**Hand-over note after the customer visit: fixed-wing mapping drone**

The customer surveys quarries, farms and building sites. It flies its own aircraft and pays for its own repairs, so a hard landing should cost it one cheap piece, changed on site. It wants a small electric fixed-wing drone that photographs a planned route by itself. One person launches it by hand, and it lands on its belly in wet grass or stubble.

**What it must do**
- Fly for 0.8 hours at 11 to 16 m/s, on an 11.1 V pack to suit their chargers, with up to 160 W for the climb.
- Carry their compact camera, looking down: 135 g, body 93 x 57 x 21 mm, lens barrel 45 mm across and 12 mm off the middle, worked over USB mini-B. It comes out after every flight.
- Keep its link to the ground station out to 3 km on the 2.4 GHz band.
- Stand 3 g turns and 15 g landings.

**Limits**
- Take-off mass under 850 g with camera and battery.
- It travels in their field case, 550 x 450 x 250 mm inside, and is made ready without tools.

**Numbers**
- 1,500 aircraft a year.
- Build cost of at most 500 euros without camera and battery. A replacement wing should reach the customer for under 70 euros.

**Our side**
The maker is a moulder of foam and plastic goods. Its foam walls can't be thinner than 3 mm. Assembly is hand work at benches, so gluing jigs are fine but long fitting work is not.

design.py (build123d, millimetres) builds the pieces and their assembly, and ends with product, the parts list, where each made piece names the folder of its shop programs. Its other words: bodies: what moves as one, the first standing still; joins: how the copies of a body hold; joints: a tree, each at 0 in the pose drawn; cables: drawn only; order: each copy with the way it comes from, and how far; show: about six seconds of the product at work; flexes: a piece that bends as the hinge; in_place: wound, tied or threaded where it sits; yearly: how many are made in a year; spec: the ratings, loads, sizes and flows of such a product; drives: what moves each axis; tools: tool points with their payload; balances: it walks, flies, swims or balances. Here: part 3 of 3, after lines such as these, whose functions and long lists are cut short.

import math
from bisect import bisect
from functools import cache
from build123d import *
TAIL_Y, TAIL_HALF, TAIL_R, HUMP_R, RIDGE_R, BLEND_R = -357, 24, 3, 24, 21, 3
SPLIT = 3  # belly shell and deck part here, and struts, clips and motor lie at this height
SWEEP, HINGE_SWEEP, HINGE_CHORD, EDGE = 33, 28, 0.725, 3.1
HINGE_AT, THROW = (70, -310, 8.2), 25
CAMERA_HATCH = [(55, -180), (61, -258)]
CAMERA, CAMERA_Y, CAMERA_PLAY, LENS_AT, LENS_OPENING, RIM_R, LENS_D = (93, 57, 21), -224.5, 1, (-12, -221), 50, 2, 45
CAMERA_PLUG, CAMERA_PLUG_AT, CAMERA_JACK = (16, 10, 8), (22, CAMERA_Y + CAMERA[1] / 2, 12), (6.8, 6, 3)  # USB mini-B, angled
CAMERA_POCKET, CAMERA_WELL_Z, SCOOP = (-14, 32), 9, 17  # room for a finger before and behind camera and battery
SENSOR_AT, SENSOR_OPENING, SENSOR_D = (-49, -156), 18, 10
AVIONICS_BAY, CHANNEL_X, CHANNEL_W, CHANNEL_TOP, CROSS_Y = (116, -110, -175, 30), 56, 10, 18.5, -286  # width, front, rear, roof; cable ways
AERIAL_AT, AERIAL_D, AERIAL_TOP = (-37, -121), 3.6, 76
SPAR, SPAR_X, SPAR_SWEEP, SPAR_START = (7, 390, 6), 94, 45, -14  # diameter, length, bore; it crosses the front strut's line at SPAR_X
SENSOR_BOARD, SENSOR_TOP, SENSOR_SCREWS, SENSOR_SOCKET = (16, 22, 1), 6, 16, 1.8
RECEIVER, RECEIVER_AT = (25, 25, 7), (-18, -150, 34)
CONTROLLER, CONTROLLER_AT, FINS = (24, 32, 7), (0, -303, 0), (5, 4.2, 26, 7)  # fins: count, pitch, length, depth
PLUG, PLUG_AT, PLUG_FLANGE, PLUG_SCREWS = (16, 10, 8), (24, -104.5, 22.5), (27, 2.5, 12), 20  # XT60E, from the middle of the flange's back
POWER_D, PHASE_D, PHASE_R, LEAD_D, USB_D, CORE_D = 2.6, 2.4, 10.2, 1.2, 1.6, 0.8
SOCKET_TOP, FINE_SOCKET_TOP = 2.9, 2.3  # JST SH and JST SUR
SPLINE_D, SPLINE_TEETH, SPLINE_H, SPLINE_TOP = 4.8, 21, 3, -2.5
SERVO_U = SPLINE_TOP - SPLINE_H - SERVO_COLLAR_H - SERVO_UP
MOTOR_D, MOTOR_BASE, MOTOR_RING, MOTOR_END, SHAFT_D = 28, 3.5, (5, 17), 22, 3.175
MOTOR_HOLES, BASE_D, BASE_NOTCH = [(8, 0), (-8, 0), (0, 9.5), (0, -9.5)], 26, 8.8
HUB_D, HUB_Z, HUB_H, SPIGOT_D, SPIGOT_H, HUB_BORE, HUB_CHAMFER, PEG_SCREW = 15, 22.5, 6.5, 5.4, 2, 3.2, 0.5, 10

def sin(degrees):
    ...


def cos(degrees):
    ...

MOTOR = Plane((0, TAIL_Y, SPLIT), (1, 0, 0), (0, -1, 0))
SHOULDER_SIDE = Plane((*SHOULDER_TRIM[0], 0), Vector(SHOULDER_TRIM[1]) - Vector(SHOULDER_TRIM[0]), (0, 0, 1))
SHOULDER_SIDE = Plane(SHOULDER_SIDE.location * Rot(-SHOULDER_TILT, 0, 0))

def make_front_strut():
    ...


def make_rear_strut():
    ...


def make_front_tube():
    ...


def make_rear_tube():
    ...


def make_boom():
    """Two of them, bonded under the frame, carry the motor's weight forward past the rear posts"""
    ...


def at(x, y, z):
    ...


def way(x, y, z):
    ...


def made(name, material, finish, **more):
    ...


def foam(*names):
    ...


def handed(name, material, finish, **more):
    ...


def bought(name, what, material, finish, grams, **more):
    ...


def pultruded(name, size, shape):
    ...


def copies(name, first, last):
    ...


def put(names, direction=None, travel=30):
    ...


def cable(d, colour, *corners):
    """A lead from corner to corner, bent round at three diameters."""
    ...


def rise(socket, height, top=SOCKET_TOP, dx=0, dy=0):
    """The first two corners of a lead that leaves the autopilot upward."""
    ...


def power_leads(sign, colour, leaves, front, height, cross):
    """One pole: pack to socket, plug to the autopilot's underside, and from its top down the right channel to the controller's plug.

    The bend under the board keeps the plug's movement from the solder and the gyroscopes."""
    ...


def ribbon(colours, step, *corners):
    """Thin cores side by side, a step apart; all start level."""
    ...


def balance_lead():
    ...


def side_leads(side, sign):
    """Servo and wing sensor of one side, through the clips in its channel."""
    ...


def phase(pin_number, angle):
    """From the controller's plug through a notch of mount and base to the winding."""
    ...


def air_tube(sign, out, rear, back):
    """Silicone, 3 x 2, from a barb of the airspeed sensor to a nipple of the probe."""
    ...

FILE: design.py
def camera_lead():
    """Its slack lies on the floor of the pocket, and lets the camera come right out before it is unplugged."""
    x, y, z = CAMERA_PLUG_AT
    end, middle, front, far, low = x + CAMERA_PLUG[1] / 2 - CAMERA_PLUG[0], y + CAMERA_PLUG[1] / 2, CAMERA_HATCH[0][1] - 2.5, CAMERA_POCKET[0] + 3, 2
    return cable(USB_D, "black rubber", *rise("camera", 19), (x - 3, -170.5, 19), (x + 2, -172, low), (x + 5, front, low), (far, front, low), (far, y + 3, low),
                 (end - 10, y + 3, low), (end - 5, middle, z), (end, middle, z))


UP, DOWN, AFT, FORWARD = (0, 0, 1), (0, 0, -1), (0, -1, 0), (0, 1, 0)
SIDES = [("Right", 1, 1), ("Left", 2, -1)]  # name, number of its copies, sign of x
YELLOW, NYLON_YELLOW, BLACK = "#f2e20c plastic", "#f2cf35 plastic", "black plastic"
MOTOR_UNIT = "brushless outrunner motor 2208, 1400 KV, 11.1 V, 160 W, shaft 3.175"
SERVO_UNIT = "hobby servo micro 13 g, metal gears, 0.18 N m"
BATTERY_UNIT = "lithium polymer battery pack 3S, 11.1 V, 2150 mAh, sleeved, with balance lead"
MOTOR_PARTS = ["Motor base-1", "Motor stator-1", "Motor bearing-1", "Motor bearing-2", "Motor magnet ring-1", "Motor bell-1"]


def outward(sign):
    return sign * cos(HINGE_SWEEP), -sin(HINGE_SWEEP), 0


def wing_steps(side, k, sign):
    """Struts, spar, joiners and clips are bonded in one go, in a jig that holds the struts and clips as the body does.

    The same jig holds the elevon on the servo's axis while its hinge film is bonded to the wing."""
    root, inboard = (-sign * cos(SPAR_SWEEP), sin(SPAR_SWEEP), 0), (-sign, 0, 0)
    return [{"group": f"{side} elevon", "steps": [put(f"{side} elevon-1"), put(f"Hinge film-{k}", DOWN), put(f"Torque tube-{k}", DOWN),
                                                  put(f"{side} fitting-1", [-v for v in outward(sign)], 60)]},
            {"group": f"{side} wing", "steps": [put(f"{side} wing-1"), put(f"Joiner-{k + 2}", DOWN),
                                                put([f"Joiner-{k}", f"Wing clip-{k}", f"Wing clip-{k + 2}", f"Magnet-{k}"], root, 45), put(f"Spar-{k}", root, SPAR[1] + 20),
                                                put([f"Front strut-{k}", f"Rear strut-{k}"], inboard, 160), put(f"Strut cover-{k}", DOWN),
                                                put(f"{side} edge strip-1", (sign * sin(SWEEP), cos(SWEEP), 0)), put(f"@{side} elevon", DOWN, 40)]}]


def servo_steps(side, k, sign):
    return [put([f"Servo case-{k}", f"Servo output-{k}"], outward(sign), 40), put(copies("Servo screw", 2 * k - 1, 2 * k), outward(sign), 20),
            put(f"{side} coupler-1", outward(sign), 20), put(f"Coupler screw-{k}", outward(sign), 20)]


product = {
    "name": "Flying-wing mapping drone",
    "yearly": 1500,
    "pieces": {
        **foam("Belly shell", "Deck", "Battery hatch", "Camera hatch", "Right wing", "Left wing", "Right elevon", "Left elevon", "Strut cover"),
        **made("Nose cover", "PVC", YELLOW), **handed("shoulder cover", "PVC", YELLOW), **handed("edge strip", "PVC", YELLOW), **made("Motor fairing", "PVC", YELLOW),
        **handed("fitting", "ASA", NYLON_YELLOW), **made("Hinge film", "PET", BLACK, flexible=True),
        **handed("coupler", "PA6", NYLON_YELLOW, flexible=True),  # only its two jaws spring, and hub and arm are stiff
        **made("Joiner", "PA6-GF30", BLACK), **made("Plug bracket", "PA6-GF30", BLACK),
        **made("Wing clip", "PA6", BLACK), **made("Catch", "acetal (POM)", "white plastic"), **made("Frame", "phenolic laminate", "#8a9468 plastic"),
        **made("Saddle", "ABS", "grey plastic"), **made("Servo cradle", "ABS", "grey plastic"), **made("Post", "ABS", "grey plastic"),
        **made("Board pillar", "ABS", "grey plastic"), **made("Lens holder", "ABS", BLACK), **made("Motor mount", "PA6-GF30", BLACK),
        **made("Pitot probe", "acrylic", "clear"),
        **made("Propeller hub", "aluminium 6061-T6", "aluminium", threads=[
            {"male": False, "d": 3, "pitch": 0.5, "from": [0, side * HUB_D / 2, HUB_H / 2], "to": [0, side * HUB_BORE / 2, HUB_H / 2]} for side in (1, -1)]),
        **made("Autopilot", "FR4", "green plastic"), **made("Sensor board", "FR4", "green plastic"),
        **bought("Spar", "carbon fibre tube 7 x 6 x 390, roll-wrapped, cut to length", "carbon fibre", BLACK, 6.2),
        **pultruded("Front strut", "rod 4 x 38", make_front_strut()), **pultruded("Rear strut", "rod 4 x 210", make_rear_strut()),
        **pultruded("Boom", "square tube 5 x 5 x 165, bore 4", make_boom()),
        **pultruded("Front tube", "tube 6 x 4.1 x 146", make_front_tube()), **pultruded("Rear tube", "tube 6 x 4.1 x 162", make_rear_tube()),
        **bought("Torque tube", "carbon fibre tube 4 x 3 x 380, wrapped at 45 degrees, cut to length", "carbon fibre", BLACK, 3.2),
        **bought("Servo case", SERVO_UNIT, "pa6, glass-filled", BLACK, 12.7),
        **bought("Servo output", SERVO_UNIT, "brass", "brass", 0.7, threads=[
            {"male": False, "d": 2, "pitch": 0.4, "from": [0, 0, SPLINE_TOP - SERVO_U], "to": [0, 0, SPLINE_TOP - SERVO_U - 4.4]}]),
        **bought("Motor base", MOTOR_UNIT, "aluminium 7075", "black anodised", 5, threads=[
            {"male": False, "d": 3, "pitch": 0.5, "from": [x, y, 0], "to": [x, y, MOTOR_BASE]} for x, y in MOTOR_HOLES]),
        **bought("Motor stator", MOTOR_UNIT, "copper on silicon steel", "copper", 15), **bought("Motor bearing", MOTOR_UNIT, "bearing steel", "steel", 0.5),
        **bought("Motor magnet ring", MOTOR_UNIT, "steel and neodymium", "#e8dc1e paint", 12), **bought("Motor bell", MOTOR_UNIT, "aluminium and steel", "black anodised", 5),
        **bought("Propeller", "propeller 7 x 5 inch, two blades, electric", "PA6-GF30", "#84867f plastic", 6),
        **bought("Inner band", "rubber band, O-ring 19 x 1.8", "rubber", "black rubber", 0.2), **bought("Outer band", "rubber band, O-ring 21 x 1.8", "rubber", "black rubber", 0.2),
        **bought("Motor controller", "brushless speed controller 20 A, 11.1 V, reversible, with finned heat sink and XT30 and MR30 sockets", "circuit board and aluminium", "aluminium", 17),
        **bought("Power plug", "XT30 plug, 15 A, 30 A peak", "PA6", NYLON_YELLOW, 1), **bought("Phase plug", "MR30 plug, three poles, 15 A, 30 A peak", "PA6", NYLON_YELLOW, 1.4),
        **bought("Battery", BATTERY_UNIT, "lithium polymer cells", "#d8d8d8 plastic", 161.6), **bought("Balance plug", BATTERY_UNIT, "PA6", "white plastic", 0.4),
        **bought("Battery socket", "XT60 socket, 30 A, on the pack's leads", "PA6", NYLON_YELLOW, 3),
        **bought("Battery plug", "XT60E panel plug, 30 A", "PA6", NYLON_YELLOW, 4),
        **bought("Camera", "compact camera 16 MP with its own cell, worked over USB", "aluminium", "#f0f0f0 paint", 135),
        **bought("Camera plug", "USB mini-B plug, angled, on its lead", "PVC", BLACK, 2),
        **bought("Nipple", "barbed nipple for a 2 mm hose, plain shank 2.4", "brass", "brass", 0.3),
        **bought("Wire clip", "wire saddle 7 x 15, self-adhesive", "PA6", "white plastic", 0.3),
        **bought("Receiver", "GNSS receiver module 3.3 V with 25 mm patch antenna", "ceramic", "#c9a27c plastic", 9),
        **bought("Aerial", "whip aerial 2.4 GHz with U.FL lead", "sleeved wire", BLACK, 1.5),
        **bought("Wing sensor", "Hall sensor 3.3 V, TO-92S", "epoxy", BLACK, 0.1),
        **bought("Sensor lens", "cover lens 7 x 1, plane glass, anti-reflection coated", "glass", "clear glass", 0.1),
        **bought("Grommet", "rubber grommet for a 4 mm hole, 4 x 2.5, 1 mm panel", "rubber", "black rubber", 0.1, flexible=True),
        **bought("Eyelet", "flanged sleeve for a grommet, 2.5 x 2.1 x 3, brass", "brass", "brass", 0.08),
        **bought("Belly washer", "large or penny washer ISO7093 M3.5, 11 x 0.8, zinc steel", "mild steel", "zinc steel", 0.53),
        **bought("Board washer", "large or penny washer M2, 6 x 0.6, zinc steel", "mild steel", "zinc steel", 0.12),
        "Magnet": {"bought": "MAGNET 5x2"}, "Small screw": {"bought": "TAPPING 2x6.5"}, "Board screw": {"bought": "TAPPING 2x9.5"},

        "Servo screw": {"bought": "TAPPING 2x9.5"}, "Plug screw": {"bought": "TAPPING 2x9.5"}, "Belly screw": {"bought": "TAPPING 2.9x9.5"}, "Coupler screw": {"bought": "ISO7045 M2x5"},
        "Motor screw": {"bought": "ISO7380 M3x6"}, "Peg screw": {"bought": "ISO7380 M3x10", "finish": "zinc steel"},
    },
    "bodies": {
        "body": ["Belly shell-1"],
        **{f"{side.lower()} elevon": [f"{side} elevon-1", f"Hinge film-{k}", f"Torque tube-{k}", f"{side} fitting-1", f"{side} coupler-1", f"Servo output-{k}", f"Coupler screw-{k}"] for side, k, _ in SIDES},
        "propeller": ["Motor bell-1", "Motor magnet ring-1", "Propeller hub-1", "Peg screw-1", "Peg screw-2", "Propeller-1", "Inner band-1", "Outer band-1"],
    },
    # Foam is primed wherever it is glued, and the hinge films are bonded with elastic polyurethane glue
    "joins": [
        *[[name, "Belly shell-1", "glue"] for name in ("Nose cover-1", "Right shoulder cover-1", "Left shoulder cover-1", *copies("Magnet", 3, 6), *copies("Wing sensor", 1, 2))],
        *[[name, "Deck-1", "glue"] for name in ("Motor fairing-1", "Receiver-1", "Aerial-1", "Pitot probe-1", *copies("Post", 1, 6), *copies("Magnet", 11, 14))],
        *[[name, "Battery hatch-1", "glue"] for name in copies("Magnet", 7, 10)], *[[name, "Camera hatch-1", "glue"] for name in copies("Magnet", 15, 18)],
        *[[f"Magnet-{k}", f"Magnet-{k + 4}", "magnet"] for k in (*range(3, 7), *range(11, 15))],
        *[[name, "Frame-1", "glue"] for name in (*copies("Saddle", 1, 4), *copies("Servo cradle", 1, 2), *copies("Board pillar", 1, 4), "Lens holder-1", "Motor controller-1",
                                                 *copies("Boom", 1, 2), *copies("Wire clip", 1, 4))],
        *[[f"Saddle-{k}", "Front tube-1" if k < 3 else "Rear tube-1", "glue"] for k in range(1, 5)],
        ["Plug bracket-1", "Front tube-1", "glue"], ["Sensor lens-1", "Lens holder-1", "glue"], *[[name, "Pitot probe-1", "glue"] for name in copies("Nipple", 1, 2)],
        # Mated plugs hold by the friction of their sprung contacts, and are parted by hand
        ["Battery socket-1", "Battery plug-1", "press"], ["Camera plug-1", "Camera-1", "press"], *[[name, "Motor controller-1", "press"] for name in ("Power plug-1", "Phase plug-1")],
        *[[f"Joiner-{k + pair}", f"{name}-{k}", "glue"] for _, k, _ in SIDES for pair, strut in ((0, "Front strut"), (2, "Rear strut")) for name in ("Spar", strut)],
        *[[name, f"{side} wing-1", "glue"] for side, k, _ in SIDES for name in (f"Spar-{k}", f"Joiner-{k}", f"Wing clip-{k}", f"Wing clip-{k + 2}")],
        *[[name, f"{side} wing-1", "glue"] for side, k, _ in SIDES for name in (f"Magnet-{k}", f"Rear strut-{k}", f"Strut cover-{k}", f"{side} edge strip-1", f"Hinge film-{k}")],
        *[[f"Wing clip-{k}", f"Catch-{k}", "snap"] for k in range(1, 5)],
        *[[f"{name}-{k}", f"{side} elevon-1", "glue"] for side, k, _ in SIDES for name in ("Hinge film", "Torque tube")],
        *[[f"{side} fitting-1", name, "glue"] for side, k, _ in SIDES for name in (f"{side} elevon-1", f"Torque tube-{k}")],
        *[[f"{side} coupler-1", f"{side} fitting-1", "clamp"] for side, _, _ in SIDES],  # the fork drives by its form, and its grip only takes up the play
        *[[name, held, "tie"] for name in ("Inner band-1", "Outer band-1") for held in ("Propeller-1", "Peg screw-1", "Peg screw-2")],  # stretched and hooked on
        # Thread locker
        *[[f"Motor screw-{k}", "Motor base-1", "glue"] for k in range(1, 5)], *[[f"Peg screw-{k}", "Propeller hub-1", "glue"] for k in (1, 2)],
        *[[f"Coupler screw-{k}", f"Servo output-{k}", "glue"] for k in (1, 2)],
    ],
    "joints": [  # of each hinge film only the crown flexes
        *[{"name": f"{side.lower()} elevon", "type": "hinge", "on": "body", "moves": f"{side.lower()} elevon", "at": at(sign * HINGE_AT[0], *HINGE_AT[1:]),
           "axis": way(*(sign * v for v in outward(sign))), "range": [-THROW, THROW], "flexes": f"Hinge film-{k}"} for side, k, sign in SIDES],
        {"name": "propeller", "type": "hinge", "on": "body", "moves": "propeller", "at": at(*MOTOR.origin), "axis": way(*AFT)},
    ],
    "drives": [
        *[{"joint": f"{side.lower()} elevon", "by": [f"Servo case-{k}", f"Servo output-{k}"], "rated": 0.06, "peak": 0.18, "speed": 500} for side, k, _ in SIDES],
        {"joint": "propeller", "by": ["Motor stator-1", "Motor magnet ring-1"], "rated": 0.06, "peak": 0.09, "speed": 72000},
    ],
    "tools": [{"on": "Frame-1", "at": at(*LENS_AT, 0), "payload_kg": 0.135}],
    "balances": True,
    # 11.1 V, 16 A: battery, by its XT60 plug (which is the switch), to the autopilot; 14.4 A of it by a 25 A fuse, two 1.5 mm2 leads and an XT30 to the controller.
    # Two fuses guard the pack against a short. The processor measures it, and sheds the motor alone at 9.6 V; the controls live on down to 6 V.
    # 5 V, 3 A: the autopilot's converter, behind a 2 A fuse, to the servos (0.8 A each at stall) and, switched, to the camera's USB.
    # 3.3 V, 0.6 A: the autopilot's regulator, from that converter or from its USB socket, to its own chips, the receiver, the ground sensor and the wing sensors.
    # Motor: three phase leads on an MR30 from the controller, which has a two-core throttle lead and senses the rotor by its back EMF.
    # Servos: a three-way ribbon each, to a timer output. Wing sensors: a three-core lead each, to a pulled-up input.
    # No lead fits the socket of another kind: JST SH of 2 ways (throttle), 3 (servos), 4 (receiver), 5 (camera) and 6 (ground sensor); JST SUR (wing sensors).
    # Ground sensor: six-way ribbon, SPI. Receiver: four-way ribbon, serial.
    # Camera: a five-core USB lead, by which the autopilot wakes it, takes the pictures and draws its lens in before landing; it has its own cell.
    # Aerial: coaxial lead to the radio. Pitot probe: ram and static tubes to the airspeed sensor.
    # Receiver, aerial and probe sit in the deck. Their lines are looped, so that they are plugged in while the deck lies on its back on the nose.
    "cables": [
        *power_leads(-1, "red rubber", -79, -73, 14.8, -280.5), *power_leads(1, "black rubber", -75.5, -68, 11.6, -283.8), *balance_lead(),
        phase(-1, 135), phase(0, 52), phase(1, 38),
        *[lead for side, _, sign in SIDES for lead in side_leads(side, sign)], air_tube(1, 42, -169.5, 1), air_tube(-1, 37, -165.5, 4.8), camera_lead(),
        cable(LEAD_D, "white plastic", *rise("throttle", 23), (-40, -163, 23), (-CHANNEL_X - 1, -174, 12), (-CHANNEL_X - 1, -282, 12),
              (-7, -282, CONTROLLER[2] / 2), (-7, CONTROLLER_AT[1] + CONTROLLER[1] / 2, CONTROLLER[2] / 2)),
        *ribbon(("black", "red", *["grey"] * 4), (0.4, -0.7, 0), *rise("ground sensor", 19),
                *[(SENSOR_AT[0], SENSOR_AT[1] + SENSOR_SOCKET, z) for z in (19, SENSOR_TOP + SENSOR_BOARD[2] + SOCKET_TOP)]),
        *ribbon(("black", "red", "grey", "grey"), (1, 0, 0), *rise("receiver", 17), (-12, -119, 17), (-12, -119, 22.5), (-5, -173, 22.5), (-5, -173, 28),
                (RECEIVER_AT[0] + 5, RECEIVER_AT[1] - 6, 28)),
        cable(LEAD_D, "black rubber", *rise("aerial", 26, 1.3), (-35, -163, 26.5), (-54, -170, 26.5), (-54, AERIAL_AT[1], 23), (*AERIAL_AT, 23), (*AERIAL_AT, AVIONICS_BAY[3] - 1)),
    ],
    "order": [
        *[step for side in SIDES for step in wing_steps(*side)],
        {"group": "motor", "steps": [put("Motor mount-1"), put(MOTOR_PARTS, AFT), put(copies("Motor screw", 1, 4), FORWARD, 40)]},
        {"group": "ground sensor", "steps": [put("Lens holder-1"), put("Sensor lens-1", DOWN), put("Sensor board-1", UP), put(copies("Small screw", 13, 14), UP)]},
        {"group": "autopilot", "steps": [put("Autopilot-1"), put(copies("Grommet", 1, 4), UP), put(copies("Eyelet", 1, 4), DOWN)]},
        {"group": "frame", "steps": [
            put("Frame-1"), put(copies("Boom", 1, 2), DOWN),
            put(copies("Saddle", 1, 4) + copies("Servo cradle", 1, 2) + copies("Catch", 1, 4) + copies("Board pillar", 1, 4) + copies("Wire clip", 1, 4), UP),
            put(["Front tube-1", "Rear tube-1"], (1, 0, 0), 180), put("Plug bracket-1", UP), put("@motor", UP), put(copies("Small screw", 1, 12), DOWN),
            *[step for side in SIDES for step in servo_steps(*side)],
            put("Motor controller-1", UP), put("@ground sensor", UP), put("@autopilot", UP), put(copies("Board washer", 1, 4), UP), put(copies("Board screw", 1, 4), UP),
            put("Battery plug-1", UP), put(copies("Plug screw", 1, 2), FORWARD),
            {"put": ["Power plug-1"], "path": [way(6, 0, 0), way(0, 0, 30)]}, {"put": ["Phase plug-1"], "path": [way(0, -6, 0), way(0, 0, 30)]}]},
        {"group": "probe", "steps": [put("Pitot probe-1"), put(copies("Nipple", 1, 2), DOWN)]},
        {"group": "camera", "steps": [put("Camera-1"), put("Camera plug-1", FORWARD)]},
        {"group": "deck", "steps": [put("Deck-1"), put(copies("Post", 1, 6) + ["Receiver-1", "Aerial-1"], DOWN, 80),
                                    put("@probe", UP), put(copies("Magnet", 11, 14), UP), put("Motor fairing-1", UP)]},
        {"group": "battery hatch", "steps": [put("Battery hatch-1"), put(copies("Magnet", 7, 10), DOWN)]},
        {"group": "camera hatch", "steps": [put("Camera hatch-1"), put(copies("Magnet", 15, 18), DOWN)]},
        put("Belly shell-1"), put(copies("Magnet", 3, 6) + copies("Wing sensor", 1, 2), UP, 40), put("Nose cover-1", FORWARD, 50),
        *[put(f"{side} shoulder cover-1", (sign * SHOULDER_SIDE.y_dir.X, SHOULDER_SIDE.y_dir.Y, SHOULDER_SIDE.y_dir.Z)) for side, _, sign in SIDES],
        put("@frame", UP, 60),
        put("@deck", UP, 70), put(copies("Belly washer", 1, 6), DOWN), put(copies("Belly screw", 1, 6), DOWN),
        put("Propeller hub-1", AFT), put("Peg screw-1", UP), put("Peg screw-2", DOWN),
        *[put(f"@{side} wing", (sign, 0, 0), 90) for side, _, sign in SIDES],
        put("Propeller-1", AFT), {"put": ["Inner band-1"], "in_place": "wound"}, {"put": ["Outer band-1"], "in_place": "wound"},  # stretched over the pegs
        put("@camera", UP, 50), put(["Battery-1", "Balance plug-1"], UP, 60), {"put": ["Battery socket-1"], "path": [way(0, 10, 0), way(0, 0, 40)]},
        put("@camera hatch", UP), put("@battery hatch", UP),
    ],
    "show": [
        {"move": {"propeller": 1080}, "seconds": 1},
        {"move": {"propeller": 2160, "right elevon": -THROW, "left elevon": -THROW}, "seconds": 1, "steady": True},  # climb
        {"move": {"propeller": 3240, "right elevon": -THROW, "left elevon": THROW}, "seconds": 1, "steady": True},  # bank right
        {"move": {"propeller": 4320, "right elevon": THROW, "left elevon": -THROW}, "seconds": 1, "steady": True},  # bank left
        {"move": {"propeller": 5040, "right elevon": 15, "left elevon": 15}, "seconds": 1, "steady": True},  # nose down for the approach
        {"move": {"propeller": 3960, "right elevon": 0, "left elevon": 0}, "seconds": 1},  # reverse thrust
    ],
    "spec": {"grams": 690, "size": [960, 580, None], "volts": 11.1, "watts": 160, "run_hours": 0.8,
             "loads": [*[{"on": f"{side} wing-1", "newtons": 8, "way": way(*UP), "at": at(sign * 240, -280, -6)} for side, _, sign in SIDES],  # a 3 g turn
                       {"on": "Propeller hub-1", "newtons": 7, "way": way(*FORWARD), "at": at(0, TAIL_Y - HUB_Z - HUB_H, SPLIT)},  # full thrust
                       {"on": "Motor base-1", "newtons": 8, "way": way(*DOWN), "at": at(0, TAIL_Y - MOTOR_RING[1], SPLIT)},  # a 15 g landing
                       {"on": "Battery plug-1", "newtons": 40, "way": way(*AFT), "at": at(*PLUG_AT)}]},  # plugging in
}
